We need a robot that brings the office printer to people. Guests in shared business lounges send a job from their laptop, the robot drives to their table, and it prints only once the owner shows a card. Three lounges will take the first units this season. We expect to build ten a year while we learn, so nothing should wait on long tooling, and I want to be able to change things between units.

It works indoors, on carpet and hard floors, among people who aren't watching it. Keep it within 600 mm wide, 700 long and 1,600 high, and to 60 kg, so two people can get it into a van. It should do 0.7 m/s, cross 8 mm door sills and last an eight-hour day on one charge. It must notice table tops and other overhangs as well as feet, and stop before it reaches anyone ahead; safety stops to PL d. Staff will lead it by hand too, and must be able to wheel it away with no power. Whatever they hold has to take 200 N, pushed or pulled. Sheets should come out 650 to 850 mm up, for someone seated, in jobs of up to 80 sheets. Paper, toner and jams are handled without tools, and without getting at the wiring.

The printer is fixed: an A4 colour laser, 394 wide, 304 deep, 234 high plus 4 mm feet, about 10 kg, 100 V, 800 W while it warms up. Its paper tray and jam door are on one long side, the toner cover is on an end, and sheets come out on top. Our workshop covers machining, welding, sheet metal, woodwork, 3D printing and plastics forming, and we have the usual outside suppliers for castings, mouldings, extrusions, gears, plating and circuit boards.

The designer's answer:

**Getting paper up to a seated hand**

The printer decides the layout. Low on the base it would help stability, but its top would be near 410 mm, and sheets would need a driven lift of about 250 mm or more. I put it high instead, on a shelf that brings its top to 686 mm, with the battery and electronics underneath. The floor of its output well is then at 646 mm, just under the brief's range and beneath the screen. So a stainless chute carries that floor on, up to a slot in the deck at about 746 mm. Each sheet's tail drops 20 mm clear of the exit, and its head stands 60 mm out of the slot.

Eighty sheets at 0.1 mm are 8 mm thick. The throat is 18 mm, so even the tray's whole 15 mm passes, and a light sensor holds the job back at 11 mm. A single short sheet can stay inside unseen. The tablet's stand therefore tips forward and uncovers a hand hole over the well.

The tray and jam door face a rear door, and the toner cover faces a hatch in the left side. Both are held by magnets. The fuses and terminals lie behind the left cover, which takes four screws.

**Six wheels on an uneven floor**

I want it to turn about its own middle between tables, so two driven wheels stand near the centre, with casters at all four corners. With six wheels fixed rigidly, a hollow in the floor would lift the drivers. Springing the casters would cure that, but the body would nod, and 1° of nod moves a scan beam 52 mm at 3 m. So the frame stands on the casters, and both drives ride on one sprung trailing arm.

Two springs of 15.5 N/mm, compressed 11 mm, give 170 N each. They act 90 mm behind the pivot and the wheels 157 mm behind it, so the tyres get 2 × 170 × 90/157 = 195 N, and the drives' own weight brings that to about 300 N. The pivot is only 45 mm above the floor, so each newton of forward traction adds 45/157 = 0.29 N of tyre load.

The worst pull is the front casters meeting a sill from rest. An 8 mm square edge asks a 75 mm wheel for 0.78 of its load. With about 180 N on the front pair while the drives pull, that is 140 N. The wheels have a 120 mm radius and the drives peak at 12 N m, which gives 200 N. Rolling on carpet takes some 20 N, against 83 N at the rated 5 N m. Motors of 3,000 rpm through 45:1 give 0.84 m/s.

Each wheel runs on its own axle in two 6004 bearings. With 150 N on the tyre, the outer bearing sees 150 × 34/20 = 255 N, which is little for its size. The gearbox shaft drives the axle through a key. Motor, gearbox, brake and encoder are bought as one unit.

**Feet, table tops and a hand on the handle**

Two safety-rated laser scanners look out through slits 240 mm up, front and rear, and rubber switch strips run round both ends. From 0.84 m/s the robot travels 92 mm during a 0.11 s delay and about 140 mm on its brakes, so the front field reaches 400 mm beyond the bumper.

Those scanners can't see a table top. Fixed depth cameras would need several positions to cover the height of the robot. I use one more scanner on a mast and nod it through 90° on a panning base. Scanner and cradle need about 0.1 N m to tilt, from a servo rated at 0.2. A dense sweep takes seconds, so this maps overhangs and does not guard against sudden ones. The mast is two 20 × 2 mm tubes 86 mm apart, with power up one and data up the other. Hard braking bends it by about 0.5 mm.

To be led, the robot must know which way it is being pulled. Back-driving 45:1 gearboxes by hand would be heavy, so each end of the handle sits on a 200 N load cell and the motors follow. A groove in each socket meets the bulkhead after 0.25 mm and protects the cell. An even 200 N puts 100 × 162 = 16.2 N m into each 18 × 2 mm elbow, or 45 MPa. All of it on one side gives 89 MPa, against about 205 MPa yield for 304. With no power, a pull knob at the rear releases both brakes by cable.

**Skin and frame for ten a year**

Moulded covers would wait for tools and then be hard to change. Most of the skin is 3 mm ABS sheet, laser-cut and bent hot over simple forms. Only the nose and the flared side skirts curve two ways, so these are vacuum formed and routed, which asks for draft and generous radii. Small blocks, clips and hinges are printed in ABS, so that solvent cement bonds them to the sheet. The tablet stand and the head's shells have sections that sheet can't give, and are sintered in PA12.

A welded frame would be stiff but fixed. I use two 6 mm aluminium plates joined by four slotted 20 mm posts, so shelves can move between units. The printer passes between front and rear posts and slides out sideways once its straps, the deck, whose chute dips into its well, and the left cover are off. Axle housings and pivot parts are milled, because their bores must line up.

**Power, cables and putting it together**

A 25.6 V, 30 Ah battery holds 768 Wh. Eight hours at 66 W, 100 Wh of printing and 30 Wh of driving come to about 660 Wh. The printer's inverter runs only for a job, behind an 80 A fuse. A safety relay takes the torque off, drops two contactors in series and cuts the brake coils. Cables go up the rear posts in ducts, through bushings, and unplug at each cover.

Assembly starts with casters, drives and bumper hangers under the base. Then come posts, electronics, handle sensors and top plate. The printer slides in, followed by the right cover, bumpers, battery, front cover, mast and deck. The rear and left covers close it.

**What holds and what doesn't**

- Size: met, at 486 mm wide and 615 long over the bumpers, and 1,454 high with the scanner at the top of its swing.
- Mass: missed. The parts add up to 655 N, about 67 kg; printer, battery and inverter alone are 22 kg. Some 7 kg must go, plus whatever the changes below add, from inverter, tyres and steel parts first; what each can give has to be worked out.
- Speed: met, at 0.84 m/s.
- 8 mm sill: to be tested. It needs peak torque and a tyre friction of about 0.4.
- Eight hours: to be tested with real jobs. On paper 108 Wh, or 14%, are in hand, which leaves about 13 W for all the cameras and distance sensors still to be added.
- Paper height: met, at 746 mm. Eighty-sheet jobs fit, but curled paper is to be tested.
- Handle, 200 N: met for strength. Parked, however, I estimate that 115 N towards the rear lifts the front casters, or only 95 N after it has backed. A forward pull lifts the rear ones about as easily. The tyres should slide before it tips; to be tested. Against a sill they can't, so the casters must stand farther apart, as far as 700 mm of length allow, and the handle lower; both have to be worked out for 200 N each way at 60 kg.
- Leading by hand: open. The relay then allows only 0.1 m/s, so 10 m takes 100 s. To go faster it needs a hold-to-run switch on the handle, whose speed and scan fields have to be worked out.
- Stopping ahead: to be tested. Braking at 2.5 m/s² needs a friction near 0.7, which a dusty floor may not give. The front field must outreach the longest stop measured.
- PL d: the scanners, relay and encoders are rated for it; the whole circuit is still to be assessed.
- Overhangs: missed in part, for the reason above. The sweep is still to be tested, and fixed depth cameras must watch for sudden ones over the robot's whole height after all; their positions have to be worked out, and whether the mast's scanner is then still needed.
- Feet: missed in part. The low beams pass at 240 mm and see shins. A foot stretched out below them is felt only by the rubber strip, and a toe less than 60 mm high passes under that. The strip must hang lower; how low the sills allow has to be worked out. Its 15 mm of overtravel can't absorb a stop from full speed, only one from 0.1 m/s: 11 mm of delay and 2 mm on the brakes. Astern the relay therefore holds it to 0.1 m/s. Whenever it goes faster ahead, distance sensors rated for PL d must look out from just above the strip, and down far enough to see such a toe; their number and places have to be worked out, and soft shoes and door sills are to be tested.
- Jobs from a laptop, the way to the table and card before printing: to be tested with the software. The reader sits in the deck, just ahead of the slot.
- Paper, toner and jams without tools: met, by a door and a hatch on magnets, and the hand hole.
- Wiring closed off: missed in part. Fuses, mains and the relay's terminals are shut away, but the door fan's lead, the mast's 12 V and data leads and the rear stop button's terminals are within reach through the open rear door. Screwed guards must cover the last two; their shape has to be worked out, for the jam door swings past some 4 mm under the mast's leads. The fan's lead twists with the door, so it needs a flexible sleeve, clamped at both ends.
- Wheeling without power: to be tested. The knob frees both brakes, but the push must then turn the gearboxes as well. It has to be worked out, and kept below what lifts the casters.
- Ten a year without long tooling: met, with only simple forms for bending and vacuum forming.
- Three lounges this season: not shown. The changes above and suppliers' delivery times have to be planned first.

Two more trade-offs are mine. The flanks lie outside both scan fields, so the relay holds the wheels within 0.11 m/s of each other. That keeps the corners under 0.1 m/s, but a half turn takes about 11 s. And the battery comes out only after the deck, handle, front cover and front scanner, so it is charged in place.

The model that follows has none of these changes yet. Next:

1. Settle handle, stopping, overhangs and feet, and have the whole safety circuit assessed for PL d; no unit is released before.
2. Close off the wiring, also before release.
3. Bring the mass down before two people lift it into a van.

design.py (build123d, millimetres) builds the pieces and their assembly, and ends with product, the parts list, where each made piece names the folder of its shop programs. Its other words: bodies: what moves as one, the first standing still; joins: how the copies of a body hold; joints: a tree, each at 0 in the pose drawn; stops: copies that meet at the end of a range; couples: gears, screws, belts and cables; rolls: how it runs on the floor; springs: their two ends; cables: drawn only; order: each copy with the way it comes from, and how far; show: about six seconds of the product at work; along: threaded on before the wire is fixed; yearly: how many are made in a year; spec: the ratings, loads, sizes and flows of such a product; drives: what moves each axis; tools: tool points with their payload. Part 1 of 6:

FILE: design.py
"""Self-driving office printer: two driven wheels, four casters, an A4 colour printer and a laser scanner that pans and nods on a mast."""

import functools
import math

from build123d import *


# ---------------------------------------------------------------- Outer skin; the front faces -y
HALF_W, FRONT_Y, REAR_Y = 210, -215, 215
FRONT_R, REAR_R = 45, 20
WALL, GAP = 3, 0.5
SEAM_Y, SEAM_STEP = -170, 1  # the front cover ends here, a step behind the sides
NOSE_Y, NOSE_END_R, NOSE_LOW_Z = -325, 130, 105
LEDGE_Z, LEDGE_SLOPE, LEDGE_ROOT_R, LEDGE_RIM_R = 300, 9, 12, 8
GROOVE_Y, GROOVE_R, GROOVE_H, GROOVE_DRAFT, GROOVE_ROOT_R, GROOVE_EDGE_R = -311, 294, 26, 15, 4, 6
SCAN_Z, SLIT_W, SLIT_H = 240, 280, 16
REAR_SLIT_W = 370  # from post to post
DECK_REAR_Z, DECK_SLOPE, DECK_CROWN_Y, DECK_R = 731, 3, -125, 150
SLOT_Y, SLOT_W, SLOT_D, SLOT_LIP_H = -64, 222, 32, 7  # passes an A4 sheet, 210 wide; the lip leans over its rear third
SKIRT_Z, SKIRT_LOW_Z, SKIRT_LAP = 306, 73, 16
SKIRT_KNEE, SKIRT_KNEE_R, SKIRT_TOE_Y = (-140, 281), 65, -196
ARCH_R, FLARE_R, FLARE_X, FLARE_EDGE_R = 126, 158, 240, 8
SIDE_LOW_Z, SIDE_ARCH_R = 140, 138
PLINTH_Z, PLINTH_H, PLINTH_END_R, PLINTH_FLAT = 73, 47, 118, 4
SEAM_STRIP_W, SEAM_STRIP_ANGLE, SEAM_STRIP_LEAN = 7, 75, 12
PANEL_W, PANEL_TOP_Z, FLAP_TOP_Z, FLAP_LOW_Z, DOOR_GAP, DOOR_R = 332, 590, 398, 313, 1.2, 2
REAR_DOOR_X, REAR_DOOR_W, REAR_DOOR_LOW_Z, REAR_DOOR_TOP_Z, REAR_DOOR_R = -11, 270, 432, 680, 10
HATCH_Y, HATCH_W, HATCH_LOW_Z, HATCH_TOP_Z, NOTCH_R = 2, 230, 492, 648, 11
PAD_W, PAD_REAR_Y, PAD_FRONT_Y, PAD_TOP_Z, PAD_FRONT_Z = 184, -94, -190, 758, 753
TABLET_W, TABLET_H, TABLET_T, TABLET_Y, TABLET_Z, TABLET_LEAN = 265, 180, 9, 96, 747, 16
STAND_W, STAND_LIP, STAND_LIP_T, STAND_H, STAND_REAR_Y = 146, 7, 2.5, 120, 176
HEAD_W, HEAD_D, HEAD_H, HEAD_R, HEAD_Y, HEAD_Z = 156, 170, 124, 8, 158, 1210
BAND_Z, BAND_H, BAND_DEPTH, HEAD_FLOOR, HEAD_EDGE_R = 58, 11, 3, 4, 4
POLE_D, POLE_WALL, POLE_X, POLE_Y = 20, 2, 43, 195
HANDLE_X, HANDLE_Y, HANDLE_Z, BOW_D, BOW_WALL, BOW_R = 150, -262, 667, 16, 1.5, 32
ELBOW_Z, ELBOW_D, ELBOW_WALL, ELBOW_R = 505, 18, 2, 27
FITTING_Z, FITTING_H, FITTING_D, FITTING_CONE, FITTING_TIP_D, FITTING_EDGE = 548, 65, 35, 22, 22, 1.5
FITTING_GROOVE_Z, FITTING_GROOVE_W, FITTING_GROOVE_DEPTH = 42, 1.5, 0.8
BUMPER_Z, BUMPER_H, BUMPER_X, BUMPER_FRONT_Y, BUMPER_END_R = 66, 12, 243, -345, 140  # 20 ahead of the nose, 3 outside the flares
BUMPER_W, BUMPER_GRIP = 30, 8  # 22 of rubber stand ahead of the plate
BUMPER_REAR_Y, BUMPER_REAR_R = 270, 75
AERIAL_Y, AERIAL_D, AERIAL_H, AERIAL_STUB_D = 214, 24, 8, 8

# ---------------------------------------------------------------- Frame
BASE_Z, TOP_Z, PLATE_T, PLATE_INSET = 165, 694, 6, 9
WHEEL_BAY_X, WHEEL_BAY_L = 166, 250
TOP_WINDOW_W, TOP_WINDOWS, HOOK_BAY_W, HOOK_BAY_Y, REAR_TONGUE = 330, [(-165, -110), (-90, 110)], 180, -193, (340, 211)
PROFILE, PROFILE_R, T_SLOT, T_LIP, T_DEPTH, T_INSIDE, END_THREAD = 20, 2, 6, 2, 6, 11, 17  # 20 series T-slot profile
POST_X, POST_FRONT_Y, POST_REAR_Y = 180, -185, 195
TRAY_RAIL_Z, SHELF_RAIL_Z, CROSS_RAIL_Z = 304, 432, 412
SADDLE_H, SADDLE_LAP, SADDLE_PLAY = 18, 6, 0.1
SHEET, SHELF_SKIRT, SHELF_LIP = 2, 20, 12
TRAY_Y, SHELF_Y = (-168, 174), (-150, 163)
SHELF_SCREW_Y = (-85, 100)
BULKHEAD_W, BULKHEAD_T, BULKHEAD_Z, BULKHEAD_SCREW_Z = 382, 5, (414, 660), (462, 645)
BUSHING_D, BUSHING_BORE = 30, 25
BASE_BUSHINGS, BUMPER_BUSHINGS = [(-40, 108), (0, 108), (40, 108)], [(160, -202), (150, 70)]
TRAY_BUSHINGS = [(-90, 0), (-52, 0), (-14, 0), (24, 4), (152, 50), (152, 86), (152, 122)]
SMALL_BUSHING_D, SMALL_BUSHING_BORE, SMALL_BUSHING_GRIP, BUSHING_BARB = 16, 13.5, 2.5, 0.5
TRAY_STUDS, BULKHEAD_STUD, MAST_STUD, CHUTE_STUD = [(-160, 14), (-160, -8), (-160, -30)], (-55, 430), (-125, 172), (-100, -100)  # earth screws
DUCT, DUCT_WALL, DUCT_L, DUCT_Z = 25, 1.2, 100, 475
BLOCK_W, BLOCK_L, BLOCK_T, BLOCK_H, BLOCK_REACH = 20, 27, 8, 13, 19
SIDE_BLOCK_Y, END_BLOCK_X, NOSE_BLOCK_ANGLE = (-158, 172), 120, 42
CLIP_ARM_T, CLIP_L, CLIP_BARB, CLIP_SLOT_AT, CLIP_SLOT_W, CLIP_JAW, CLIP_PLAY, CLIP_LAND = 2.5, 33, 0.8, 27, 6, 4, 0.3, 3
BOSS_W, PANEL_BOSS_X, PANEL_BOSS_Z = 16, 80, (424, 585)
REAR_SCREW_Z = (335, 680)
HOOK_X, HOOK_W, HOOK_T, HOOK_TOE = 70, 20, 6, 5
DECK_POST_AT, DECK_POST_D, INSERT_D, INSERT_L = (100, 175), 18, 5, 8
RIB_T, RIB_X, RIB_FRONT_Y, RIB_REAR_Y = 5, 150, -180, 170
BUMPER_PLATE_T, BUMPER_PLATE_INSET, BUMPER_BAY = 3, 22, (172, 228, 45)  # the bay's half width, rear edge and corners leave the rear casters room to swivel
HANGER_D, HANGER_EAR_R, HANGER_TAP_DEPTH = 20, 13, 16
FRONT_HANGERS, REAR_HANGERS = [(178, -212), (25, -298)], [(185, 150), (20, 197)]

# ---------------------------------------------------------------- Wheel drives; stations run outward from the middle of the robot
AXLE_Y, WHEEL_R, TRACK, TYRE_W, RIM_D = 5, 120, 400, 56, 130
GEAR_RATIO, MOTOR_RPM = 45, 3000
ENCODER_X, BRAKE_X, MOTOR_X, GEARBOX_X, HOUSING_X = 4, 14, 28, 66, 124
GEAR_FLANGE, GEAR_FLANGE_T, GEAR_PILOT_D, GEAR_PILOT_L, GEAR_SHAFT_D, GEAR_KEY, GEAR_PCD = 60, 8, 50, 4, 14, 5, 70  # 60 mm gearbox face
GEAR_SHAFT_L, GEAR_KEY_L = 35, 22  # shaft end 14 x 30, DIN 748, 35 from the face
GEAR_KEYWAY_W = GEAR_KEY + 0.06  # DIN 6885, sliding fit D10
HOUSING_W, HOUSING_H, HOUSING_BLOCK_L, HOUSING_NOSE_D, HOUSING_LIP, HOUSING_LIP_D = 64, 60, 42, 56, 3, 37
TAIL_H, TAIL_END_Y, TAIL_ROOT_R = 20, -91, 10
HOUSING_SCREW_X, HOUSING_SCREW_Y = (133, 157), (-47, -81)
DOWEL_D, DOWEL_L, DOWEL_DEPTH, DOWEL_X, DOWEL_FIT, DOWEL_SLOT_L = 5, 14, 9, 145, 0.03, 6
AXLE_D, BEARING_D, BEARING_W, BEARING_RING_D = 20, 42, 12, 27  # bearing 6004
BEARING_X, SPACER_L, SPACER_PLAY, COLLAR_D, COLLAR_L, SOCKET_DEPTH = 160, 8, 0.1, 26, 31, 31
CIRCLIP_D, CIRCLIP_T, CIRCLIP_GROOVE_W = 44.5, 1.75, 1.85  # DIN 472, 42 mm
HUB_D, HUB_FLANGE_T, HUB_SPIGOT_D, HUB_L, WHEEL_PCD, WHEEL_WEB = 70, 8, 34, 22, 52, 5
KEY_W, KEY_L, KEY_SEAT, KEYWAY_TOP = 6, 16, 3.5, 12.8  # DIN 6885
CAP_D, CAP_T = 28, 3

# ---------------------------------------------------------------- Casters and suspension
# The frame stands on all four casters. Both drives ride on one trailing arm, which two springs press down: the tyres carry 300 of the robot's 655 N, and rise 12 or drop 11.
# The pivot lies low and far ahead, so each newton of forward traction puts 0.29 N more on the tyres: a square 10 mm sill takes 160 N, at a friction of 0.47.
# Parked, it takes 115 N astern on the handle (95 after backing) before the front casters lift, and its tyres slide before it can tip.
CASTER_FRONT_X, CASTER_FRONT_Y, CASTER_REAR_X, CASTER_REAR_Y = 90, -225, 112, 172
CASTER_H, CASTER_D, CASTER_TRAIL, CASTER_PLATE, CASTER_PLATE_T, CASTER_HOLES = 100, 75, 25, 60, 3, 46
STEEL_T = 3
BEAM_L, BEAM_W, BEAM_FLANGE, BEAM_SCREW = 244, 80, 20, (105, 53)
BRACKET_L, BRACKET_SCREW_X = 68, 20
ARM_T, ARM_REAR_Y, ARM_FRONT_Y, ARM_BAY = 10, -38, -114, (80, -122)
PIVOT_Y, PIVOT_Z, PIVOT_BOSS_R = -152, 45, 12
PIVOT_D, PIVOT_SEAT, PIVOT_THREAD_L, BUSH_D, PIVOT_GAP = 10, 5, 13, 12, 1
PIVOT_BLOCK_T, PIVOT_BLOCK_W, PIVOT_SCREW_Y, PIVOT_TOE_H, PIVOT_TAP_DEPTH = 18, 50, 16, 22, 17
ARM_LUG_X, ARM_LUG_T, ARM_LUG_W, ARM_LUG_SCREW_Y = 134, 20, 46, 14
SPRING_AT, SPRING_D, SPRING_WIRE, SPRING_COILS, SPRING_FREE = (85, -62), 25, 3, 5, 62  # 15.5 N/mm, 170 N as fitted
SPRING_SEAT_D, SPRING_SEAT_T, SPRING_SEAT_H, SPRING_PLAY = 28, 2, 11, 0.6
BUFFER_REACH, BUFFER_D, BUFFER_H, BUFFER_GAP, BUFFER_STUD_L = 50, 20, 15, 4, 10
STOP_PAD_AT, STOP_PAD_D, STOP_PAD_TIP_D, STOP_PAD_H = (145, -8), 20, 16.8, 3

# ---------------------------------------------------------------- Electrics and printer
SCANNER_W, SCANNER_H, SCANNER_BASE_H, SCANNER_CAP_H, SCANNER_PLANE, SCANNER_HOLES = 60, 87, 30, 13, 61, 40
SAFETY_W, SAFETY_H, SAFETY_BASE_H, SAFETY_HOLES = 80, 92, 44, 60
FRONT_SCANNER_Y, REAR_SCANNER_Y, SEAT_W, SEAT_SCREW = -265, 173, 114, (49, 13)
BATTERY, BATTERY_Y, BATTERY_SHEET, TRAY_WALL_H, TRAY_END_W, SIDE_PAD_H = (240, 170, 130), -115, 1.5, 25, 94, 15
TRAY_SIDE_W, TRAY_WING, TRAY_SCREW_Y, STUD_L = 216, 10, 92, 12
TRAY_KEEPER_D, TRAY_KEEPER_H, TRAY_KEEPER_NECK = 16, 5, (9, 2)
STRAP_Y, STRAP_W, STRAP_FOOT, STRAP_FOAM, STRAP_PAD = 62, 25, 22, 6, 4  # the foam is squeezed 33% into the gap all round the battery
DRIVER, DRIVER_AT = (125, 50, 28), (-20, 55)
CONTACTOR, CONTACTORS_AT = (36, 40, 70), [(-128, 20), (-128, 75)]
FUSE_BLOCK, FUSE_AT = (70, 30, 32), (112, 108)
INVERTER, INVERTER_AT = (280, 136, 80), (-17, 104)
COMPUTER, COMPUTER_AT = (130, 112, 48), (-88, -102)
EAR, EAR_T = 12, 3  # mounting flange at each end of a bought box
BOARD, BOARD_AT, BOARD_HOLE_INSET, STANDOFF_D, STANDOFF_L = (140, 70, 1.6), (28, -92), 4, 4.2, 16  # high enough for a USB plug to pass over the tray's lip
BOARD_PLUGS = {"supply": (-48, 26), "relay": (-24, 26), "mast": (18, 26), "right fan": (34, 26), "left fan": (50, 26), "computer": (-48, -26), "right cell": (20, -26), "left cell": (46, -26)}
DIN_L, DIN_AT, DIN_SCREW_X = 166, (70, -58, 368), 72  # 35 x 7.5 rail, EN 60715; it stands on edge, so that its modules face the left cover
DIN_BRACKET_H, DIN_BRACKET_FOOT, DIN_FOOT_SCREW_X = 74, 32, 18
MODULE_W, MODULE_GAP, MODULE_D, MODULE_H = {"switch": 30, "converter": 40, "branch": 27, "relay": 60}, 1, 80, 88  # from front to rear
PRINTER, PRINTER_Y, PRINTER_FEET = (394, 304, 234), 7, (150, 122)
WELL_W, WELL_DEPTH, WELL_FLAT, EXIT_Y, EXIT_Z = 232, 40, 50, 122, 668
JAM_DOOR_Z, JAM_SILL, TONER_COVER, TONER_SILL = (58, 180), 12, (208, 110), 8
ENGINE_X, ENGINE_FLOOR, BELT_Z, DRUM_Y, PAPER = 120, 12, 120, (-80, -30, 20, 70), (210, 297, 15)  # paper: A4, ISO 216
FOOT_D, FOOT_H, CUP_D, CUP_FLOOR, CUP_RIM, CINCH_W, CINCH_T, CINCH_Y = 20, 4, 30, 4, 3, 25, 1.5, (-122, 135)
FAN, FAN_T, FAN_HOLES, GUARD_T = 80, 25, 71.5, 1.6
DOOR_FAN, COVER_FAN = (40, 590), (105, 360)  # one empties the printer's bay, one the inverter's; air comes in round the base
DOOR_SWITCH, DOOR_SWITCH_Z, DOOR_SWITCH_GAP, DOOR_SWITCH_HOLES = (26, 36, 13), 600, 3, 22  # the switch and its coded magnet have the same case
STOP_AT, SIDE_STOP_AT, STOP_HOLE, ROCKER_Z, CHARGE_Z, CHARGE_HOLE = (150, 660), (-110, 712), 22.3, 378, 338, 24
RESET_AT, RELEASE_AT, BUTTON_D, RELEASE_PULL = (-45, 378), (-100, 272), 16, 15
READER, READER_Y, READER_SEAT_Z, PAD_SCREW = (100, 56, 10), -138, 751, (78, -152)
CHUTE_W, CHUTE_T, CHUTE_R, CHUTE_RISE, CHUTE_LEAN, CHUTE_TOE, CHUTE_EAR, CHUTE_SCREW_DOWN, CHUTE_CORNER_R = 220, 1, 90, 14, 55, 10, 22, 34, 3
THROAT, THROAT_L, GUIDE_R, GUIDE_TAIL_Y, CHEEK_Y = 18, 36, 20, 78, (-70, 104, 165)  # the throat passes the whole tray, 150 sheets or 15 mm
STACK_SENSOR, STACK_SENSOR_DOWN, STACK_LIMIT, STACK_EYE_D = (12, 20, 5), 54, 11, 5
HAND_HOLE_W, HAND_HOLE_Y, HAND_BAY_Y, STAND_MAGNET = 132, (104, 162), 140, (50, 169)
STAND_AXIS, STAND_PIN_L, STAND_LUG_W, STAND_LUG_L, STAND_PLAY = (1.3, -4.3), 20, 7, 30, 0.4  # the axis lies so far behind and below the tablet's lower edge
TABLET_LEAD_AT, GROMMET_AT, GROMMET_D = (128, 178), (130, 135), 22
RADIO, RADIO_Y = (76, 30, 24), 98

# ---------------------------------------------------------------- Handle sensors, hinges and mast
CELL, CELL_Z, CELL_HOLES, CELL_PAD = (30, 22, 130), 523, (15, 106), 25
SOCKET_L, SOCKET_TAB_T, SOCKET_TAB_H, SOCKET_SCREW, CROSS_HOLE = 56, 12, 30, 7, 4.2
OVERLOAD_GAP, OVERLOAD_DEPTH = 0.25, 2.5  # a cell bends 0.3 at its rated load
FITTING_BORE, TUBE_PLAY = 12, 0.1
FITTING_BORES, FITTING_SCREWS = (36, 42), (28, 54)  # heights above the fitting's tip
HINGE_IN, HINGE_DOWN, HINGE_W, LUG_W, LUG_NECK, HINGE_PIN, MAGNET_DOWN = 8, 20, 29, 15, 9, 3, 26
HINGE_GAP, HINGE_WASHER_T, MAGNET_GAP = 0.6, 0.8, 1.2
FLAP_HINGE_X, DOOR_HINGE_Z = 120, (448, 663)
BOLT_AT, BOLT_D, BOLT_PIN_D, BOLT_PULL, BOLT_BODY_L, BOLT_PLATE_T, BOLT_SCREW_Z = (-158, 362), 10, 5, 10, 15, 3, (325, 345)
HASP_X, HASP_T, HASP_R, HASP_Z = 156, 10, 7, (343, 372)
KEEPER_T, KEEPER_FOOT, KEEPER_LAP, KEEPER_MAGNET, DOOR_KEEPER_Z, HATCH_KEEPER_Y = 8, 17, 14, 8, (445, 636), 88
CLAMP, CLAMP_R, CLAMP_SEAT, CLAMP_SLIT, CLAMP_SCREW_X, CLAMP_MOUNT = (136, 30, 40), 3, 3, 1.5, 59, (20, 8)
HEAD_PLATE, HEAD_BOSS_AT = (138, 150, 4), (60, 65)

# ---------------------------------------------------------------- Scanner pan and tilt
TILT_Y, TILT_Z, TILT_POSE, TILT_SWING = 141, 1370, 22, 90
CHEEK_R, CHEEK_T, MOUNT_L, MOUNT_T, MOUNT_Z, CHEEK_SCREW_X = 22, 4, 72, 6, 1343, 14
PEDESTAL_D, PEDESTAL_PCD, COUNTERSINK_D = 32, 22, 9
PEDESTAL_BORE, PEDESTAL_NOTCH = 14, 8
PAN_SWING, PAN_D, PAN_H, PAN_BORE, PAN_FLANGE_T, PAN_PCD, PAN_LEADS_X = 90, 52, 25, 31, 3, 44, 45
SCANNER_OFFSET, CRADLE_DROP = 21, 16
CRADLE_W, CRADLE_HUB_R, CRADLE_ARM, CRADLE_LEG = 70, 10, 6, (20, 40)
EAR_SCREW_X, CHEEK_HOLE_D, CHEEK_HOLES = 30, 2.5, [(-9, 0), (-16, 0)]
STOP_PIN_D, STOP_PIN_REACH = 3, 12
TILT_BEARING, TILT_PRESS, TILT_SEAT_PLAY = (4, 9, 4), 0.01, 0.02  # bearing 684: tight on its pin, a sliding fit in the cheek
SERVO, SERVO_LOW, SERVO_HOLES, HORN_D, HORN_PCD = (24, 30, 22), 13, [(9, -10), (9, 14)], 16, 12

CLEAR = {2: 2.4, 3: 3.4, 4: 4.5, 5: 5.5, 6: 6.6, 8: 9}
PITCH = {2: 0.4, 3: 0.5, 4: 0.7, 5: 0.8, 6: 1, 8: 1.25}
CLINCH = {4: (5.4, 7.9, 2), 5: (6.4, 8.7, 2), 6: (8.7, 11, 4)}  # shank, body and height of self-clinching nuts
TAP_DEPTH, GEAR_TAP_DEPTH, AXLE_TAP_DEPTH, CLAMP_TAP_DEPTH, CHEEK_TAP_DEPTH = 12, 14, 16, 13, 7
SINK_D = {4: 9.2, 5: 11.4, 6: 13.6}  # countersinks that leave an ISO 10642 head just under flush
LEAD_IN, CEMENT = 0.5, 0.05
PILOT, SMALL_PILOT = 3.3, 2.3  # for 4.2 and 2.9 tapping screws


def sin(angle):
    return math.sin(math.radians(angle))


def cos(angle):
    return math.cos(math.radians(angle))


def tan(angle):
    return math.tan(math.radians(angle))


# ---------------------------------------------------------------- Sizes that follow from those above
def oval(half_w, front_y, end_r):
    """Three arcs from seam to seam: the middle one's radius and centre, and the angle at which it meets the others."""
    end_x, length = half_w - end_r, SEAM_Y - front_y
    r = (end_x**2 + length**2 - end_r**2) / (2 * (length - end_r))
    return r, front_y + r, math.degrees(math.atan2(end_x, front_y + r - SEAM_Y))


NOSE_END_X, NOSE_L = HALF_W - NOSE_END_R, SEAM_Y - NOSE_Y
NOSE_R, NOSE_CENTRE_Y, NOSE_ANGLE = oval(HALF_W, NOSE_Y, NOSE_END_R)
DECK_KNEE_Y = DECK_CROWN_Y + DECK_R * sin(DECK_SLOPE)
DECK_CENTRE_Z = DECK_REAR_Z + (REAR_Y - DECK_KNEE_Y) * tan(DECK_SLOPE) - DECK_R * cos(DECK_SLOPE)
BASE_TOP, FRAME_TOP = BASE_Z + PLATE_T, TOP_Z + PLATE_T
TRAY_TOP, SHELF_TOP = (z + PROFILE / 2 + SHEET for z in (TRAY_RAIL_Z, SHELF_RAIL_Z))
PRINTER_Z = SHELF_TOP + CUP_FLOOR + FOOT_H
WELL_Z = PRINTER_Z + PRINTER[2] - WELL_DEPTH
SKIRT_REAR_Y = REAR_Y - REAR_R - 2
FRAME_FRONT, FRAME_REAR = POST_FRONT_Y - PROFILE / 2, POST_REAR_Y + PROFILE / 2
SIDE_RAIL_L, CROSS_RAIL_L, POST_L = POST_REAR_Y - POST_FRONT_Y - PROFILE, 2 * POST_X - PROFILE, TOP_Z - BASE_TOP
PANEL_LOW_Z = FLAP_TOP_Z + DOOR_GAP
PANEL_BOSS_H, REAR_BOSS_H = FRAME_FRONT - BULKHEAD_T - FRONT_Y - WALL, REAR_Y - WALL - FRAME_REAR
HOUSING_L = BEARING_X + 2 * BEARING_W + SPACER_L + HOUSING_LIP - HOUSING_X
HUB_X = BEARING_X + 2 * (BEARING_W + SPACER_L)
AXLE_L = HUB_X + HUB_L - 1 - BEARING_X
ARM_TOP = WHEEL_R - TAIL_H / 2
ARM_Z = ARM_TOP - ARM_T
PIVOT_BLOCK_X = ARM_LUG_X + ARM_LUG_T / 2 + PIVOT_GAP + PIVOT_BLOCK_T / 2
BUFFER_Z = ARM_Z - BUFFER_GAP - BUFFER_H
SPRING_L = BASE_Z - ARM_TOP - 2 * SPRING_SEAT_T
BUMPER_FRONT_END_Y, BUMPER_REAR_END_Y = AXLE_Y - ARCH_R, AXLE_Y + ARCH_R
SEAT_H = SCAN_Z - SCANNER_PLANE - BASE_TOP
HANGER_L = BASE_Z - BUMPER_Z - BUMPER_PLATE_T / 2
HEAD_PLATE_Z = HEAD_Z + HEAD_FLOOR + CLAMP[2]
POLE_Z = TOP_Z - CLAMP[2] + CLAMP_SEAT
POLE_L = HEAD_PLATE_Z - CLAMP_SEAT - POLE_Z
PEDESTAL_H = MOUNT_Z - HEAD_PLATE_Z - HEAD_PLATE[2] - PAN_H
SOCKET_Y = FRAME_FRONT - SOCKET_TAB_T

UP, DOWN = (Align.CENTER, Align.CENTER, Align.MIN), (Align.CENTER, Align.CENTER, Align.MAX)
SIDES = (-1, 1)


# ================================================================ Shared features
def both(*points):
    """Each point on the -x and on the +x side."""
    return [(s * p[0], *p[1:]) for p in points for s in SIDES]


def four(x, y, centre=(0, 0)):
    return [(centre[0] + i * x, centre[1] + j * y) for i in SIDES for j in SIDES]


def ring(diameter, count, start=0):
    return [(diameter / 2 * cos(start + 360 * k / count), diameter / 2 * sin(start + 360 * k / count)) for k in range(count)]


def facing(point, way):
    """A place at point whose z axis runs along way."""
    return Plane(point, z_dir=way).location


def at_height(points, z, way=1):
    return [facing((x, y, z), (0, 0, way)) for x, y in points]


def holes(places, d, depth=None):
    """Holes along each place's z axis: right through, or flat-bottomed to a depth."""
    with Locations(*places):
        if depth:
            Cylinder(d / 2, depth, align=DOWN, mode=Mode.SUBTRACT)
        else:
            Hole(d / 2)


def tapped(places, d, depth):
    """Blind metric threads, drilled three pitches deeper."""
    holes(places, d, depth)
    holes(places, d - PITCH[d], depth + 3 * PITCH[d])


def sunk(places, d):
    """Countersunk clearance holes."""
    with Locations(*places):
        CounterSinkHole(CLEAR[d] / 2, SINK_D[d] / 2, counter_sink_angle=90)


def lead_in(places, d):
    """Chamfers the mouths of holes."""
    with Locations(*places):
        Cone(d / 2 - LEAD_IN, d / 2 + LEAD_IN, 2 * LEAD_IN, align=DOWN, mode=Mode.SUBTRACT)


def box_between(xs, ys, zs, mode=Mode.ADD):
    with Locations((min(xs), min(ys), min(zs))):
        Box(abs(xs[1] - xs[0]), abs(ys[1] - ys[0]), abs(zs[1] - zs[0]), align=Align.MIN, mode=mode)


def rounded(points, radius):
    """A polygon with round corners: one radius, or one for each corner."""
    radii = radius if isinstance(radius, list) else [radius] * len(points)
    with BuildSketch() as outline:
        Polygon(*points, align=None)
        for point, r in zip(points, radii):
            if r:
                fillet(outline.vertices().sort_by_distance((*point, 0))[0], r)
    return outline.sketch


def bent(points, thickness, radius):
    """The section of sheet that is bent along points; they give its right-hand face."""
    corners = [Vector(p) for p in points]
    turns = [(b - a).cross(c - b).Z for a, b, c in zip(corners, corners[1:], corners[2:])]
    with BuildSketch() as section:
        with BuildLine():
            FilletPolyline(*points, radius=[radius + thickness * (turn > 0) for turn in turns])
            offset(amount=thickness, side=Side.LEFT)
        make_face()
    return section.sketch


def across(sketch, half, plane=Plane.YZ, mode=Mode.ADD):
    """Extrudes a sketch to both sides of an upright plane."""
    extrude(plane * sketch, amount=half, both=True, mode=mode)


def turned(*points):
    """Revolves a half section, given as (radius, z), about z."""
    revolve(Plane.XZ * rounded(list(points), 0), Axis.Z)


# ================================================================ Skin
def nose_plan(inset, back_y, half_w=HALF_W, front_y=NOSE_Y, end_r=NOSE_END_R):
    """The nose or its bumper from above, three arcs, carried straight on to back_y."""
    r, centre_y, angle = oval(half_w, front_y, end_r)
    joint, x = ((r - inset) * sin(angle), centre_y - (r - inset) * cos(angle)), half_w - inset
    with BuildSketch() as plan:
        with BuildLine():
            ThreePointArc((-joint[0], joint[1]), (0, front_y + inset), joint)
            for s in SIDES:
                RadiusArc((s * joint[0], joint[1]), (s * x, SEAM_Y), -s * (end_r - inset))
                Line((s * x, SEAM_Y), (s * x, back_y))
            Line((x, back_y), (-x, back_y))
        make_face()
    return plan.sketch


def body_plan(inset=0):
    x, front, rear = HALF_W - inset, FRONT_Y + inset, REAR_Y - inset
    return rounded([(-x, front), (x, front), (x, rear), (-x, rear)], [FRONT_R - inset] * 2 + [REAR_R - inset] * 2)


def deck_z(y, below=0):
    """The height of the deck's top at y, or of a face that lies so far below it."""
    if y < DECK_KNEE_Y:
        return DECK_CENTRE_Z + math.sqrt((DECK_R - below) ** 2 - (y - DECK_CROWN_Y) ** 2)
    return DECK_REAR_Z + (REAR_Y - y) * tan(DECK_SLOPE) - below / cos(DECK_SLOPE)


def under_deck(below=0):
    """All that lies under the deck, seen from the side."""
    r, front, rear = DECK_R - below, FRONT_Y - 10, REAR_Y + 10
    knee = (DECK_CROWN_Y + r * sin(DECK_SLOPE), DECK_CENTRE_Z + r * cos(DECK_SLOPE))
    with BuildSketch() as side:
        with BuildLine():
            RadiusArc((front, deck_z(front, below)), knee, r)
            Polyline(knee, (rear, deck_z(rear, below)), (rear, 0), (front, 0), (front, deck_z(front, below)))
        make_face()
    return side.sketch


def on_deck(x, y, below=0):
    """A place square to the deck."""
    slope = DECK_SLOPE if y > DECK_KNEE_Y else math.degrees(math.asin((y - DECK_CROWN_Y) / DECK_R))
    return Pos(x, y, deck_z(y)) * Rot(-slope, 0, 0) * Pos(0, 0, -below)


def edges_on_nose(part, plan, low, high):
    wall = plan.wires()[0]
    return [e for e in part.edges() if low < e.bounding_box().min.Z and e.bounding_box().max.Z < high and e.center().Y < SEAM_Y + 45
            and all(wall.distance_to(((e @ u).X, (e @ u).Y, 0)) < 0.01 for u in (0.25, 0.5))]


@functools.cache
def front_body(inset):
    """The front's outer shape, or with inset the room inside it."""
    run, root_z = 140, LEDGE_Z - inset / cos(LEDGE_SLOPE) + inset * tan(LEDGE_SLOPE)
    w, d, r = 2 * (HALF_W - SEAM_STEP - inset), -2 * (FRONT_Y + inset), FRONT_R - inset
    plan, groove_axis = nose_plan(inset, SEAM_Y + 65), Axis((0, GROOVE_Y + GROOVE_R, 0), (0, 0, 1))
    with BuildSketch(Plane.YZ) as groove:
        mouth = GROOVE_H / 2 + 40 * tan(GROOVE_DRAFT)
        add(rounded([(GROOVE_Y, SCAN_Z - GROOVE_H / 2), (GROOVE_Y, SCAN_Z + GROOVE_H / 2), (GROOVE_Y - 40, SCAN_Z + mouth), (GROOVE_Y - 40, SCAN_Z - mouth)], [GROOVE_ROOT_R] * 2 + [0, 0]))
        if inset:
            offset(amount=inset)
    with BuildSketch(Plane.XY.offset(root_z - run * tan(LEDGE_SLOPE))) as ledge:
        RectangleRounded(w + 2 * run, d + 2 * run, r + run)
    with BuildSketch(Plane.XY.offset(root_z)) as upper:
        RectangleRounded(w, d, r)
    with BuildPart() as front:
        extrude(ledge.sketch, amount=run * tan(LEDGE_SLOPE), taper=90 - LEDGE_SLOPE)
        extrude(ledge.sketch, amount=NOSE_LOW_Z - LEDGE_Z)
        extrude(upper.sketch, amount=PAD_TOP_Z - root_z)
        fillet(front.edges().filter_by_position(Axis.Z, root_z - 0.01, root_z + 0.01), LEDGE_ROOT_R + inset)
        extrude(plan, amount=PAD_TOP_Z + 10, dir=(0, 0, 1), mode=Mode.INTERSECT)
        fillet(edges_on_nose(front, plan, SCAN_Z + 30, root_z + LEDGE_ROOT_R - 2), LEDGE_RIM_R - inset)
        revolve(groove.sketch.rotate(groove_axis, -45), groove_axis, 90, mode=Mode.SUBTRACT)
        fillet(edges_on_nose(front, plan, SCAN_Z - 30, SCAN_Z + 30), GROOVE_EDGE_R - inset)
    return front.part


def front_outline():
    """The front cover seen from ahead: its top edge climbs round the corners, under the deck."""
    corner = [(HALF_W - SEAM_STEP - FRONT_R * (1 - sin(a)), deck_z(FRONT_Y + 1 + FRONT_R * (1 - cos(a)), WALL + GAP)) for a in (0, 20, 40, 58, 76)]
    x, top = HALF_W + 2, corner[-1][1]
    with BuildSketch() as outline:
        with BuildLine():
            ThreePointArc(*corner[:3])
            ThreePointArc(*corner[2:])
            Polyline(corner[-1], (x, top), (x, NOSE_LOW_Z), (0, NOSE_LOW_Z), (0, corner[0][1]), corner[0])
        make_face()
        mirror(about=Plane.YZ)
    return outline.sketch


def window(w, low, high, radius):
    with BuildSketch() as opening:
        with Locations((0, (low + high) / 2)):
            RectangleRounded(w, high - low, radius)
    return opening.sketch


def front_opening():
    return window(PANEL_W + 2 * DOOR_GAP, FLAP_LOW_Z - DOOR_GAP, PANEL_TOP_Z + DOOR_GAP, DOOR_R + DOOR_GAP)


def slit(w):
    return window(w, SCAN_Z - SLIT_H / 2, SCAN_Z + SLIT_H / 2, SLIT_H / 2 - 1)


def make_front_cover():
    with BuildPart() as cover:
        add(front_body(0))
        add(front_body(WALL), mode=Mode.SUBTRACT)
        extrude(Plane.XZ.offset(-SEAM_Y) * front_outline(), amount=NOSE_L + 5, dir=(0, -1, 0), mode=Mode.INTERSECT)
        for opening in (front_opening(), slit(SLIT_W)):
            across(opening, 400, Plane.XZ, Mode.SUBTRACT)
    return cover.part


def arch(radius):
    """A wheel arch, open downward."""
    with BuildSketch() as opening:
        with Locations((AXLE_Y, WHEEL_R)):
            Circle(radius)
            Rectangle(2 * radius, WHEEL_R, align=(Align.CENTER, Align.MAX))
    return opening.sketch


def side_cover():
    """The +x side; its rear corner begins above the rear skirt, so that it pulls off sideways."""
    with BuildPart() as cover:
        across_top = deck_z(REAR_Y, WALL + GAP)
        extrude(bent([(HALF_W, SEAM_Y + GAP), (HALF_W, REAR_Y), (HALF_W - REAR_R - 1, REAR_Y)], WALL, REAR_R - WALL), amount=PAD_TOP_Z, dir=(0, 0, 1))
        with BuildSketch() as outline:
            add(under_deck(WALL + GAP))
            add(arch(SIDE_ARCH_R), mode=Mode.SUBTRACT)
            with Locations((REAR_Y - REAR_R, across_top)):
                Rectangle(2 * REAR_R, 10, align=Align.MIN, mode=Mode.SUBTRACT)
            with Locations((SKIRT_REAR_Y, 0)):
                Rectangle(2 * REAR_R, SKIRT_Z + GAP, align=Align.MIN, mode=Mode.SUBTRACT)
            Rectangle(600, 2 * SIDE_LOW_Z, mode=Mode.SUBTRACT)
        across(outline.sketch, FLARE_X, mode=Mode.INTERSECT)
        box_between((0, HALF_W - REAR_R), (0, 300), (0, PAD_TOP_Z), Mode.SUBTRACT)
    return cover.part


def hatch_outline(gap=0.0):
    return Pos(HATCH_Y, 0) * window(HATCH_W + 2 * gap, HATCH_LOW_Z - gap, HATCH_TOP_Z + gap, DOOR_R + gap)


def cover_screws(x, plate_z):
    """The left cover's two screws into the edge of a plate."""
    return [facing((x, y, plate_z + PLATE_T / 2), (1, 0, 0)) for y in SIDE_BLOCK_Y]


def make_left_side_cover():
    with BuildPart() as cover:
        add(side_cover())
        across(hatch_outline(DOOR_GAP), FLARE_X, mode=Mode.SUBTRACT)
        holes([facing((HALF_W, *SIDE_STOP_AT), (1, 0, 0))], STOP_HOLE)
        holes(cover_screws(HALF_W, BASE_Z) + cover_screws(HALF_W, TOP_Z), CLEAR[3])
    return cover.part


def make_toner_hatch():
    with BuildPart() as hatch:
        extrude(hatch_outline(), amount=WALL)
        holes([(HATCH_Y, HATCH_TOP_Z)], 2 * NOTCH_R)
    return hatch.part


def make_right_side_cover():
    return mirror(side_cover(), Plane.YZ)


@functools.cache
def skirt_body(inset):
    """The +x skirt with its flare, or with inset the room inside it."""
    side, lip, root, reach = HALF_W + WALL - inset, FLARE_X - inset, FLARE_R - inset * tan(22.5), 350
    section = Pos(0, AXLE_Y, WHEEL_R) * rounded([(150, 0), (lip, 0), (lip, root - (lip - side)), (side, root), (side, reach), (150, reach)], [0, 0, FLARE_EDGE_R - inset, FLARE_EDGE_R + inset, 0, 0])
    axle = Axis((0, AXLE_Y, WHEEL_R), (1, 0, 0))
    with BuildPart() as skirt:
        revolve(section, axle, 180)
        for half in (section, section.rotate(axle, 180)):
            extrude(half, amount=WHEEL_R, dir=(0, 0, -1))
        box_between((0, FLARE_X + 1), (SKIRT_TOE_Y - 30, REAR_Y + 10), (SKIRT_LOW_Z - 20, SKIRT_Z + 20), Mode.INTERSECT)
    return skirt.part


def skirt_outline():
    with BuildSketch() as outline:
        add(rounded([(SKIRT_TOE_Y, SKIRT_LOW_Z), (SKIRT_REAR_Y, SKIRT_LOW_Z), (SKIRT_REAR_Y, SKIRT_Z), SKIRT_KNEE], [3, 0, 0, SKIRT_KNEE_R]))
        add(arch(ARCH_R), mode=Mode.SUBTRACT)
    return outline.sketch


def side_skirt():
    with BuildPart() as skirt:
        add(skirt_body(0))
        add(skirt_body(WALL), mode=Mode.SUBTRACT)
        extrude(Plane.YZ.offset(HALF_W - REAR_R) * skirt_outline(), amount=FLARE_X, dir=(1, 0, 0), mode=Mode.INTERSECT)
    return skirt.part


def make_left_skirt():
    with BuildPart() as skirt:
        add(side_skirt())
        holes(cover_screws(HALF_W + WALL, BASE_Z), CLEAR[3])
    return skirt.part


def make_right_skirt():
    return mirror(side_skirt(), Plane.YZ)


PLINTH_TURN = NOSE_ANGLE - 2


def make_plinth():
    """The dark band under the nose: three bends, with a short flat between them."""
    with BuildPart() as plinth:
        with BuildSketch(Plane.XY.offset(PLINTH_Z)):
            with BuildLine():
                front = CenterArc((0, NOSE_CENTRE_Y), NOSE_R - WALL, -90, PLINTH_TURN)
                flat = PolarLine(front @ 1, PLINTH_FLAT, PLINTH_TURN)
                JernArc(flat @ 1, flat % 1, PLINTH_END_R, 85 - NOSE_ANGLE)
                offset(amount=WALL, side=Side.LEFT)
            make_face()
            mirror(about=Plane.YZ)
        extrude(amount=PLINTH_H)
    return plinth.part


def make_seam_strip():
    """Carries the nose's edge down over the plinth, along the toe of the skirt."""
    high, half = NOSE_LOW_Z - PLINTH_Z - GAP, SEAM_STRIP_W / 2
    lean = high / 2 * tan(SEAM_STRIP_LEAN)
    with BuildPart() as strip:
        extrude(rounded([(-half - lean, 0), (half - lean, 0), (half + lean, high), (lean - half, high)], 0.5), amount=WALL)
    return strip.part


def make_deck():
    with BuildSketch() as plan:
        add(body_plan())
        with Locations((0, SLOT_Y)):
            RectangleRounded(SLOT_W, SLOT_D, 1, mode=Mode.SUBTRACT)
        with Locations(*both((POLE_X, POLE_Y + REAR_R))):  # open to the rear, so the deck comes off with the mast in place
            SlotCenterToCenter(2 * REAR_R, POLE_D + 2, rotation=90, mode=Mode.SUBTRACT)
        with Locations((0, READER_Y)):
            RectangleRounded(READER[0] + 4, READER[1] + 4, 4, mode=Mode.SUBTRACT)
        add(window(HAND_HOLE_W, *HAND_HOLE_Y, 12), mode=Mode.SUBTRACT)  # over the printer's well, under the tablet stand
        with Locations(*both((STAND_LUG_X, STAND_PIVOT[0]))):
            Rectangle(STAND_LUG_W + GAP, 2 * STAND_TOE_R + 2 * GAP, mode=Mode.SUBTRACT)
    with BuildPart() as block:
        across(under_deck(), HALF_W + 10)
        extrude(plan.sketch, amount=PAD_TOP_Z, dir=(0, 0, 1), mode=Mode.INTERSECT)
    with BuildPart() as deck:
        add(Solid.thicken(Shell([f for f in block.faces() if f.normal_at().Z > 0.5]), -WALL))
        holes([on_deck(x, y) for x, y in both(PAD_SCREW)], CLEAR[3])
        holes([on_deck(x, y) for x, y in both(STAND_MAGNET)], 6.2)
        holes([on_deck(*GROMMET_AT)], GROMMET_D)
    return deck.part


def make_front_panel():
    with BuildPart() as panel:
        extrude(window(PANEL_W, PANEL_LOW_Z, PANEL_TOP_Z, DOOR_R), amount=WALL)
        holes(both((HANDLE_X, ELBOW_Z)), ELBOW_D + 2)
        holes([(0, PANEL_BOSS_Z[1])], CLEAR[3])
    return panel.part


def make_front_flap():
    """A service door to the computer's plugs and the board. Once its bolt is drawn, from behind the left cover, it opens by a push on its top edge."""
    with BuildPart() as flap:
        extrude(window(PANEL_W, FLAP_LOW_Z, FLAP_TOP_Z, DOOR_R), amount=WALL)
    return flap.part


def door_outline(gap=0.0):
    return Pos(REAR_DOOR_X, 0) * window(REAR_DOOR_W + 2 * gap, REAR_DOOR_LOW_Z - gap, REAR_DOOR_TOP_Z + gap, REAR_DOOR_R + gap)


def fan_screws(fan):
    return four(FAN_HOLES / 2, FAN_HOLES / 2, fan)


def fan_vent(fan):
    with BuildSketch() as vent:
        with Locations(fan), GridLocations(0, 9, 1, 7):
            SlotOverall(FAN - 22, 5)
    return vent.sketch


CODED_MAGNET_AT, DOOR_SWITCH_AT = [(REAR_DOOR_X + (REAR_DOOR_W + DOOR_GAP + s * (DOOR_SWITCH[0] + DOOR_SWITCH_GAP)) / 2, DOOR_SWITCH_Z) for s in SIDES]


def interlock_screws(case):
    return [(case[0], case[1] + s * DOOR_SWITCH_HOLES / 2) for s in SIDES]


def make_rear_door():
    """Swings aside, clear of the printer's paper tray and jam door."""
    with BuildPart() as door:
        extrude(door_outline(), amount=WALL)
        extrude(fan_vent(DOOR_FAN), amount=WALL, mode=Mode.SUBTRACT)
        holes(fan_screws(DOOR_FAN) + interlock_screws(CODED_MAGNET_AT), CLEAR[4])
        holes([(REAR_DOOR_X + REAR_DOOR_W / 2, (REAR_DOOR_LOW_Z + REAR_DOOR_TOP_Z) / 2)], 2 * NOTCH_R)
    return door.part


REAR_W = 2 * (HALF_W - REAR_R - GAP)


def make_rear_cover():
    with BuildPart() as cover:
        with BuildSketch():
            add(window(REAR_W, SKIRT_Z - SKIRT_LAP, deck_z(REAR_Y, WALL + GAP), 1))
            add(door_outline(DOOR_GAP), mode=Mode.SUBTRACT)
            add(fan_vent(COVER_FAN), mode=Mode.SUBTRACT)
            with Locations((0, ROCKER_Z)):
                Rectangle(19.2, 13, mode=Mode.SUBTRACT)
        extrude(amount=WALL)
        holes(fan_screws(COVER_FAN) + interlock_screws(DOOR_SWITCH_AT), CLEAR[4])
        holes(both(*[(POST_X, z) for z in REAR_SCREW_Z]), CLEAR[5])
        holes([STOP_AT], STOP_HOLE)
        holes([RESET_AT], BUTTON_D + 0.3)
        holes([(0, CHARGE_Z)], CHARGE_HOLE + 0.3)
    return cover.part


def make_rear_skirt():
    x, front = HALF_W + WALL, SKIRT_REAR_Y + GAP
    with BuildPart() as skirt:
        extrude(Pos(0, 0, SKIRT_LOW_Z) * bent([(x, front), (x, REAR_Y + WALL), (-x, REAR_Y + WALL), (-x, front)], WALL, REAR_R), amount=SKIRT_Z - SKIRT_LOW_Z, dir=(0, 0, 1))
        across(slit(REAR_SLIT_W), 400, Plane.XZ, Mode.SUBTRACT)
        holes([facing((RELEASE_AT[0], REAR_Y, RELEASE_AT[1]), (0, 1, 0))], BUTTON_D + 0.3)
    return skirt.part


def make_pad():
    """The printed sheets lean out over it; it covers the card reader."""
    with BuildPart() as pad:
        with BuildSketch(Plane.YZ):
            with BuildLine():
                top = ThreePointArc((PAD_REAR_Y, deck_z(PAD_REAR_Y) + 2), (READER_Y, PAD_TOP_Z), (PAD_FRONT_Y, PAD_FRONT_Z))
                Polyline(top @ 1, (PAD_FRONT_Y, TOP_Z), (PAD_REAR_Y, TOP_Z), top @ 0)
            make_face()
        extrude(amount=PAD_W / 2, both=True)
        fillet(pad.edges().filter_by(Axis.Z), 8)
        fillet(pad.faces().sort_by(Axis.Z)[-1].edges(), 1.5)
        across(under_deck(), HALF_W, mode=Mode.SUBTRACT)
        with Locations((0, READER_Y, READER_SEAT_Z)):
            Box(READER[0] + 1, READER[1] + 1, 20, align=DOWN, mode=Mode.SUBTRACT)
        holes([on_deck(x, y, 1) * Rot(180, 0, 0) for x, y in both(PAD_SCREW)], SMALL_PILOT, 9)
    return pad.part


TABLET_PLACE = Pos(0, TABLET_Y, TABLET_Z) * Rot(-TABLET_LEAN, 0, 0)


def beside_tablet(back, up):
    point = (TABLET_PLACE * Pos(0, back, up)).position
    return point.Y, point.Z


STAND_PIVOT, STAND_TOE_R, STAND_LUG_X = beside_tablet(*STAND_AXIS), STAND_AXIS[0] + STAND_LIP_T, (STAND_W + STAND_LUG_W) / 2 + STAND_PLAY
STAND_PINS = [facing((s * (STAND_LUG_X + STAND_LUG_W / 2), *STAND_PIVOT), (s, 0, 0)) for s in SIDES]

def make_tablet_stand():
    """It is the lid of the printer's well as well: it tips forward with the tablet, and a hand goes in under it."""
    lip, low, heel = STAND_LIP_T, DECK_REAR_Z - 5, STAND_PIVOT[0] + STAND_TOE_R
    with BuildPart() as stand:
        across(rounded([(heel, low), (STAND_REAR_Y, low), (STAND_REAR_Y, TABLET_Z), beside_tablet(TABLET_T + 8, STAND_H), beside_tablet(TABLET_T, STAND_H), beside_tablet(TABLET_T, 0),
                        beside_tablet(-0.3, 0), beside_tablet(-0.3, STAND_LIP), beside_tablet(-lip, STAND_LIP), beside_tablet(-lip, STAND_AXIS[1]), (STAND_PIVOT[0], STAND_PIVOT[1] - STAND_TOE_R),
                        (heel, STAND_PIVOT[1] - STAND_TOE_R)], [0, 0, 10, 3, 3, 0, 0, 0.8, 0.8, 0, 0, 0]), STAND_W / 2)
        with Locations((0, *STAND_PIVOT)):
            Cylinder(STAND_TOE_R, STAND_W, rotation=(0, 90, 0))
        across(rounded([(beside_tablet(TABLET_T + 4, 12)[0] + 1, TABLET_Z - 4), (STAND_REAR_Y - 5, TABLET_Z - 4), (STAND_REAR_Y - 5, TABLET_Z + 2), beside_tablet(TABLET_T + 4, STAND_H - 4)], 3), STAND_W, mode=Mode.SUBTRACT)
        across(under_deck(), HALF_W, mode=Mode.SUBTRACT)
        holes(STAND_PINS, HINGE_PIN + 0.1, STAND_PIN_L)
        holes([on_deck(x, y) * Rot(180, 0, 0) for x, y in both(STAND_MAGNET)], 6.2, 3 + GAP)
    return stand.part


def make_stand_lug():
    """Comes up through the deck at each end of the stand's lip; its foot is bonded underneath."""
    y, z = STAND_PIVOT
    with BuildPart() as lug:
        with Locations(on_deck(0, y, WALL + CEMENT)):
            Box(STAND_LUG_W, STAND_LUG_L, 4, align=DOWN)
        box_between((-STAND_LUG_W / 2, STAND_LUG_W / 2), (y - STAND_TOE_R, y + STAND_TOE_R), (deck_z(y, WALL + 1), z))
        with Locations((0, y, z)):
            Cylinder(STAND_TOE_R, STAND_LUG_W, rotation=(0, 90, 0))
        holes([facing((0, y, z), (1, 0, 0))], HINGE_PIN + 0.3)
    return lug.part


def head_plan(inset):
    with BuildSketch() as plan:
        RectangleRounded(HEAD_W - 2 * inset, HEAD_D - 2 * inset, HEAD_R - inset)
    return plan.sketch


def make_head_tray():
    """The head's lower shell; its neck forms the groove and centres the lid."""
    neck = BAND_DEPTH + GAP
    with BuildPart() as shell:
        extrude(head_plan(0), amount=BAND_Z)
        fillet(shell.edges().group_by(Axis.Z)[0], HEAD_EDGE_R)
        fillet(shell.edges().group_by(Axis.Z)[-1], 1)
        extrude(Pos(0, 0, BAND_Z) * head_plan(neck), amount=BAND_H + 5)
        chamfer(shell.edges().group_by(Axis.Z)[-1], 0.8)
        extrude(Pos(0, 0, HEAD_FLOOR) * head_plan(WALL), amount=BAND_Z - HEAD_FLOOR - WALL, mode=Mode.SUBTRACT)
        extrude(Pos(0, 0, HEAD_FLOOR) * head_plan(neck + 2.5), amount=HEAD_H, mode=Mode.SUBTRACT)
        holes(both((POLE_X, POLE_Y - HEAD_Y)), POLE_D + 1.2)
        holes(both((CLAMP_MOUNT[0], POLE_Y - HEAD_Y + CLAMP_MOUNT[1]), (CLAMP_MOUNT[0], POLE_Y - HEAD_Y - CLAMP_MOUNT[1])), CLEAR[5])
    return shell.part


def make_head_lid():
    rim_z, plate_top = BAND_Z + BAND_H, HEAD_PLATE_Z + HEAD_PLATE[2] - HEAD_Z
    with BuildPart() as shell:
        extrude(Pos(0, 0, rim_z) * head_plan(0), amount=HEAD_H - rim_z)
        fillet(shell.edges().group_by(Axis.Z)[-1], HEAD_EDGE_R)
        fillet(shell.edges().group_by(Axis.Z)[0], 1)
        extrude(Pos(0, 0, rim_z) * head_plan(WALL), amount=HEAD_H - rim_z - WALL, mode=Mode.SUBTRACT)
        with Locations(*at_height(four(*HEAD_BOSS_AT), plate_top)):
            Cylinder(5.5, HEAD_H - WALL - plate_top, align=UP)
        holes(at_height(four(*HEAD_BOSS_AT), plate_top, -1), PILOT, 15)
        holes([(0, TILT_Y - HEAD_Y)], PEDESTAL_D + 1)
        holes([(0, AERIAL_Y - HEAD_Y)], AERIAL_STUB_D + 1)
    return shell.part


# ================================================================ Cover fixings and hinges
def make_cover_block():
    """Bonded to a cover along y = 0, screwed to a plate that lies on z = 0."""
    with BuildPart() as block:
        across(rounded([(0, 0), (BLOCK_L, 0), (BLOCK_L, BLOCK_T), (5, BLOCK_T), (5, BLOCK_H), (0, BLOCK_H)], [0, 1, 2, 3, 0, 0]), BLOCK_W / 2)
        holes([(0, BLOCK_REACH)], CLEAR[4])
    return block.part


def plate_clip(play=0.0):
    """Bonded to a cover along y = 0, it straddles the base or the top plate. A short land takes the weight; the arm stands clear, and its barb drops into a slot. 45 degrees lets go at some 25 N."""
    edge, jaw, arm_top = PLATE_INSET - WALL - play, -PLATE_T - CLIP_PLAY, GAP + CLIP_ARM_T
    land = edge + CLIP_LAND
    with BuildPart() as clip:
        across(rounded([(0, jaw - CLIP_JAW), (edge + 9, jaw - CLIP_JAW), (edge + 9, jaw - 2), (edge + 6, jaw), (edge, jaw), (edge, 0), (land, 0), (land + 1, GAP), (CLIP_SLOT_AT - GAP, GAP),
                        (CLIP_SLOT_AT + CLIP_BARB, -CLIP_BARB), (CLIP_SLOT_AT + 2, -CLIP_BARB), (CLIP_L, 1), (CLIP_L, arm_top), (land, arm_top), (edge, BLOCK_H), (0, BLOCK_H)],
                       [0, 1] + [0] * 11 + [2, 2, 0]), BLOCK_W / 2)
    return clip.part


def make_cover_clip():
    """It holds the cover while its screw goes in, and is that screw's spacer."""
    with BuildPart() as clip:
        add(plate_clip())
        holes([facing((0, 0, -PLATE_T / 2), (0, -1, 0))], CLEAR[3])
    return clip.part


def make_nose_block():
    """A clip whose back fits the round of the nose."""
    with BuildPart() as block:
        add(plate_clip(CLIP_PLAY))
        with Locations((0, NOSE_END_R - WALL)):
            Cylinder(NOSE_END_R - WALL, 3 * BLOCK_H, mode=Mode.INTERSECT)
    return block.part


def make_door_keeper():
    """Bonded inside a cover along z = 0, it laps the opening toward +y; the door's own magnet enters its pocket."""
    mouth = at_height([(0, KEEPER_MAGNET)], 0, -1)
    with BuildPart() as keeper:
        extrude(window(BOSS_W, -KEEPER_FOOT, KEEPER_LAP, 3), amount=KEEPER_T)
        holes(mouth, 7.4, 3 + GAP)
        holes(mouth, 6.2, 6 + GAP)
    return keeper.part


def boss(height, hole):
    with BuildPart() as block:
        with BuildSketch():
            RectangleRounded(BOSS_W, BOSS_W, 3)
        extrude(amount=height)
        holes([(0, 0)], hole)
    return block.part


def make_panel_boss():
    return boss(PANEL_BOSS_H, PILOT)


def make_rear_boss():
    return boss(REAR_BOSS_H, CLEAR[5])


def make_deck_hook():
    """Stands on the top plate and hooks under its front edge."""
    back = HOOK_BAY_Y - GAP
    with BuildPart() as hook:
        across(rounded([(back - HOOK_T, TOP_Z - HOOK_T), (HOOK_BAY_Y + HOOK_TOE, TOP_Z - HOOK_T), (HOOK_BAY_Y + HOOK_TOE, TOP_Z - 2), (HOOK_BAY_Y + HOOK_TOE - 2, TOP_Z - GAP), (back, TOP_Z - GAP),
                        (back, FRAME_TOP), (back + 18, FRAME_TOP), (back + 18, PAD_TOP_Z), (back - HOOK_T, PAD_TOP_Z)], [2, 1, 0, 0, 0, 0, 2, 0, 0]), HOOK_W / 2)
        across(under_deck(WALL), HOOK_W, mode=Mode.INTERSECT)
        fillet(hook.edges().filter_by(Axis.X).sort_by(Axis.Z)[-1], 2)
    return hook.part


def make_deck_post():
    height = deck_z(DECK_POST_AT[1], WALL) - FRAME_TOP
    with BuildPart() as post:
        Cylinder(DECK_POST_D / 2, height + 2, align=UP)
        split(bisect_by=Plane(Pos(0, 0, height) * Rot(-DECK_SLOPE, 0, 0)), keep=Keep.BOTTOM)
        holes(at_height([(0, 0)], 0, -1), INSERT_D, INSERT_L + 2)
    return post.part


def make_side_rib():
    """Bonded under the deck, it stands on the top plate; x runs along the robot."""
    with BuildPart() as rib:
        with BuildSketch():
            add(under_deck(WALL))
            with Locations((RIB_FRONT_Y, FRAME_TOP)):
                Rectangle(RIB_REAR_Y - RIB_FRONT_Y, PAD_TOP_Z, align=Align.MIN, mode=Mode.INTERSECT)
            fillet(vertices().group_by(Axis.Y)[0], 3)
        extrude(amount=RIB_T, dir=(0, 0, 1))
    return rib.part


def make_foot_cup():
    with BuildPart() as cup:
        r, top = FOOT_D / 2 + GAP, CUP_FLOOR + CUP_RIM
        turned((0, 0), (CUP_D / 2, 0), (CUP_D / 2, top), (r + 1, top), (r, top - 1), (r, CUP_FLOOR), (0, CUP_FLOOR))
        with Locations((0, 0, CUP_FLOOR - GAP)):
            CounterSinkHole(CLEAR[4] / 2, COUNTERSINK_D / 2, counter_sink_angle=90)
    return cup.part


HINGE_WALL = WALL - HINGE_IN  # both hinge halves: the pin on x, +y inward, the door's inner face here
KNUCKLE_T, TOE_T = 4, 7


def make_hinge_lug():
    """A gooseneck round the door's near edge, bonded beside the opening; its pad stops the open door, its toe the shut one."""
    toe, low, swing, top = HINGE_WALL + KNUCKLE_T, -MAGNET_DOWN - 6, HINGE_DOWN + 3, HINGE_DOWN + 22
    with BuildPart() as lug:
        across(rounded([(toe, low), (toe + TOE_T, low), (toe + TOE_T, -4), (swing + LUG_NECK, -4), (swing + LUG_NECK, swing + LUG_NECK), (HINGE_WALL + 5, swing + LUG_NECK), (HINGE_WALL + 5, top), (HINGE_WALL, top), (HINGE_WALL, swing),
                        (swing, swing), (swing, -HINGE_WALL), (10, -HINGE_WALL), (8, 3), (toe, 3)], [0, 2, 3, 6, 8, 2, 1, 0, 0, 2, 0, 0, 0, 0]), LUG_W / 2)
        Cylinder(4, LUG_W, rotation=(0, 90, 0))
        holes([facing((0, 0, 0), (1, 0, 0))], HINGE_PIN + 0.3)
        holes([facing((0, toe, -MAGNET_DOWN), (0, -1, 0))], 6.2, 3 + MAGNET_GAP)
    return lug.part


def make_hinge_knuckle():
    face, low = HINGE_WALL + KNUCKLE_T, -MAGNET_DOWN - 8
    with BuildPart() as knuckle:
        across(rounded([(HINGE_WALL, low), (face, low), (face, -12), (4.5, -5), (4.5, 4.5), (HINGE_WALL, 4.5)], [0, 1, 3, 3, 4, 0]), HINGE_W / 2)
        box_between((-LUG_W / 2 - HINGE_GAP, LUG_W / 2 + HINGE_GAP), (face, 10), (low, 10), Mode.SUBTRACT)
        box_between((-LUG_W / 2 - HINGE_GAP, LUG_W / 2 + HINGE_GAP), (HINGE_WALL, 10), (-10, 10), Mode.SUBTRACT)
        holes([facing((0, 0, 0), (1, 0, 0))], HINGE_PIN + 0.2)
        holes([facing((0, face, -MAGNET_DOWN), (0, 1, 0))], 6.2, 3)
    return knuckle.part
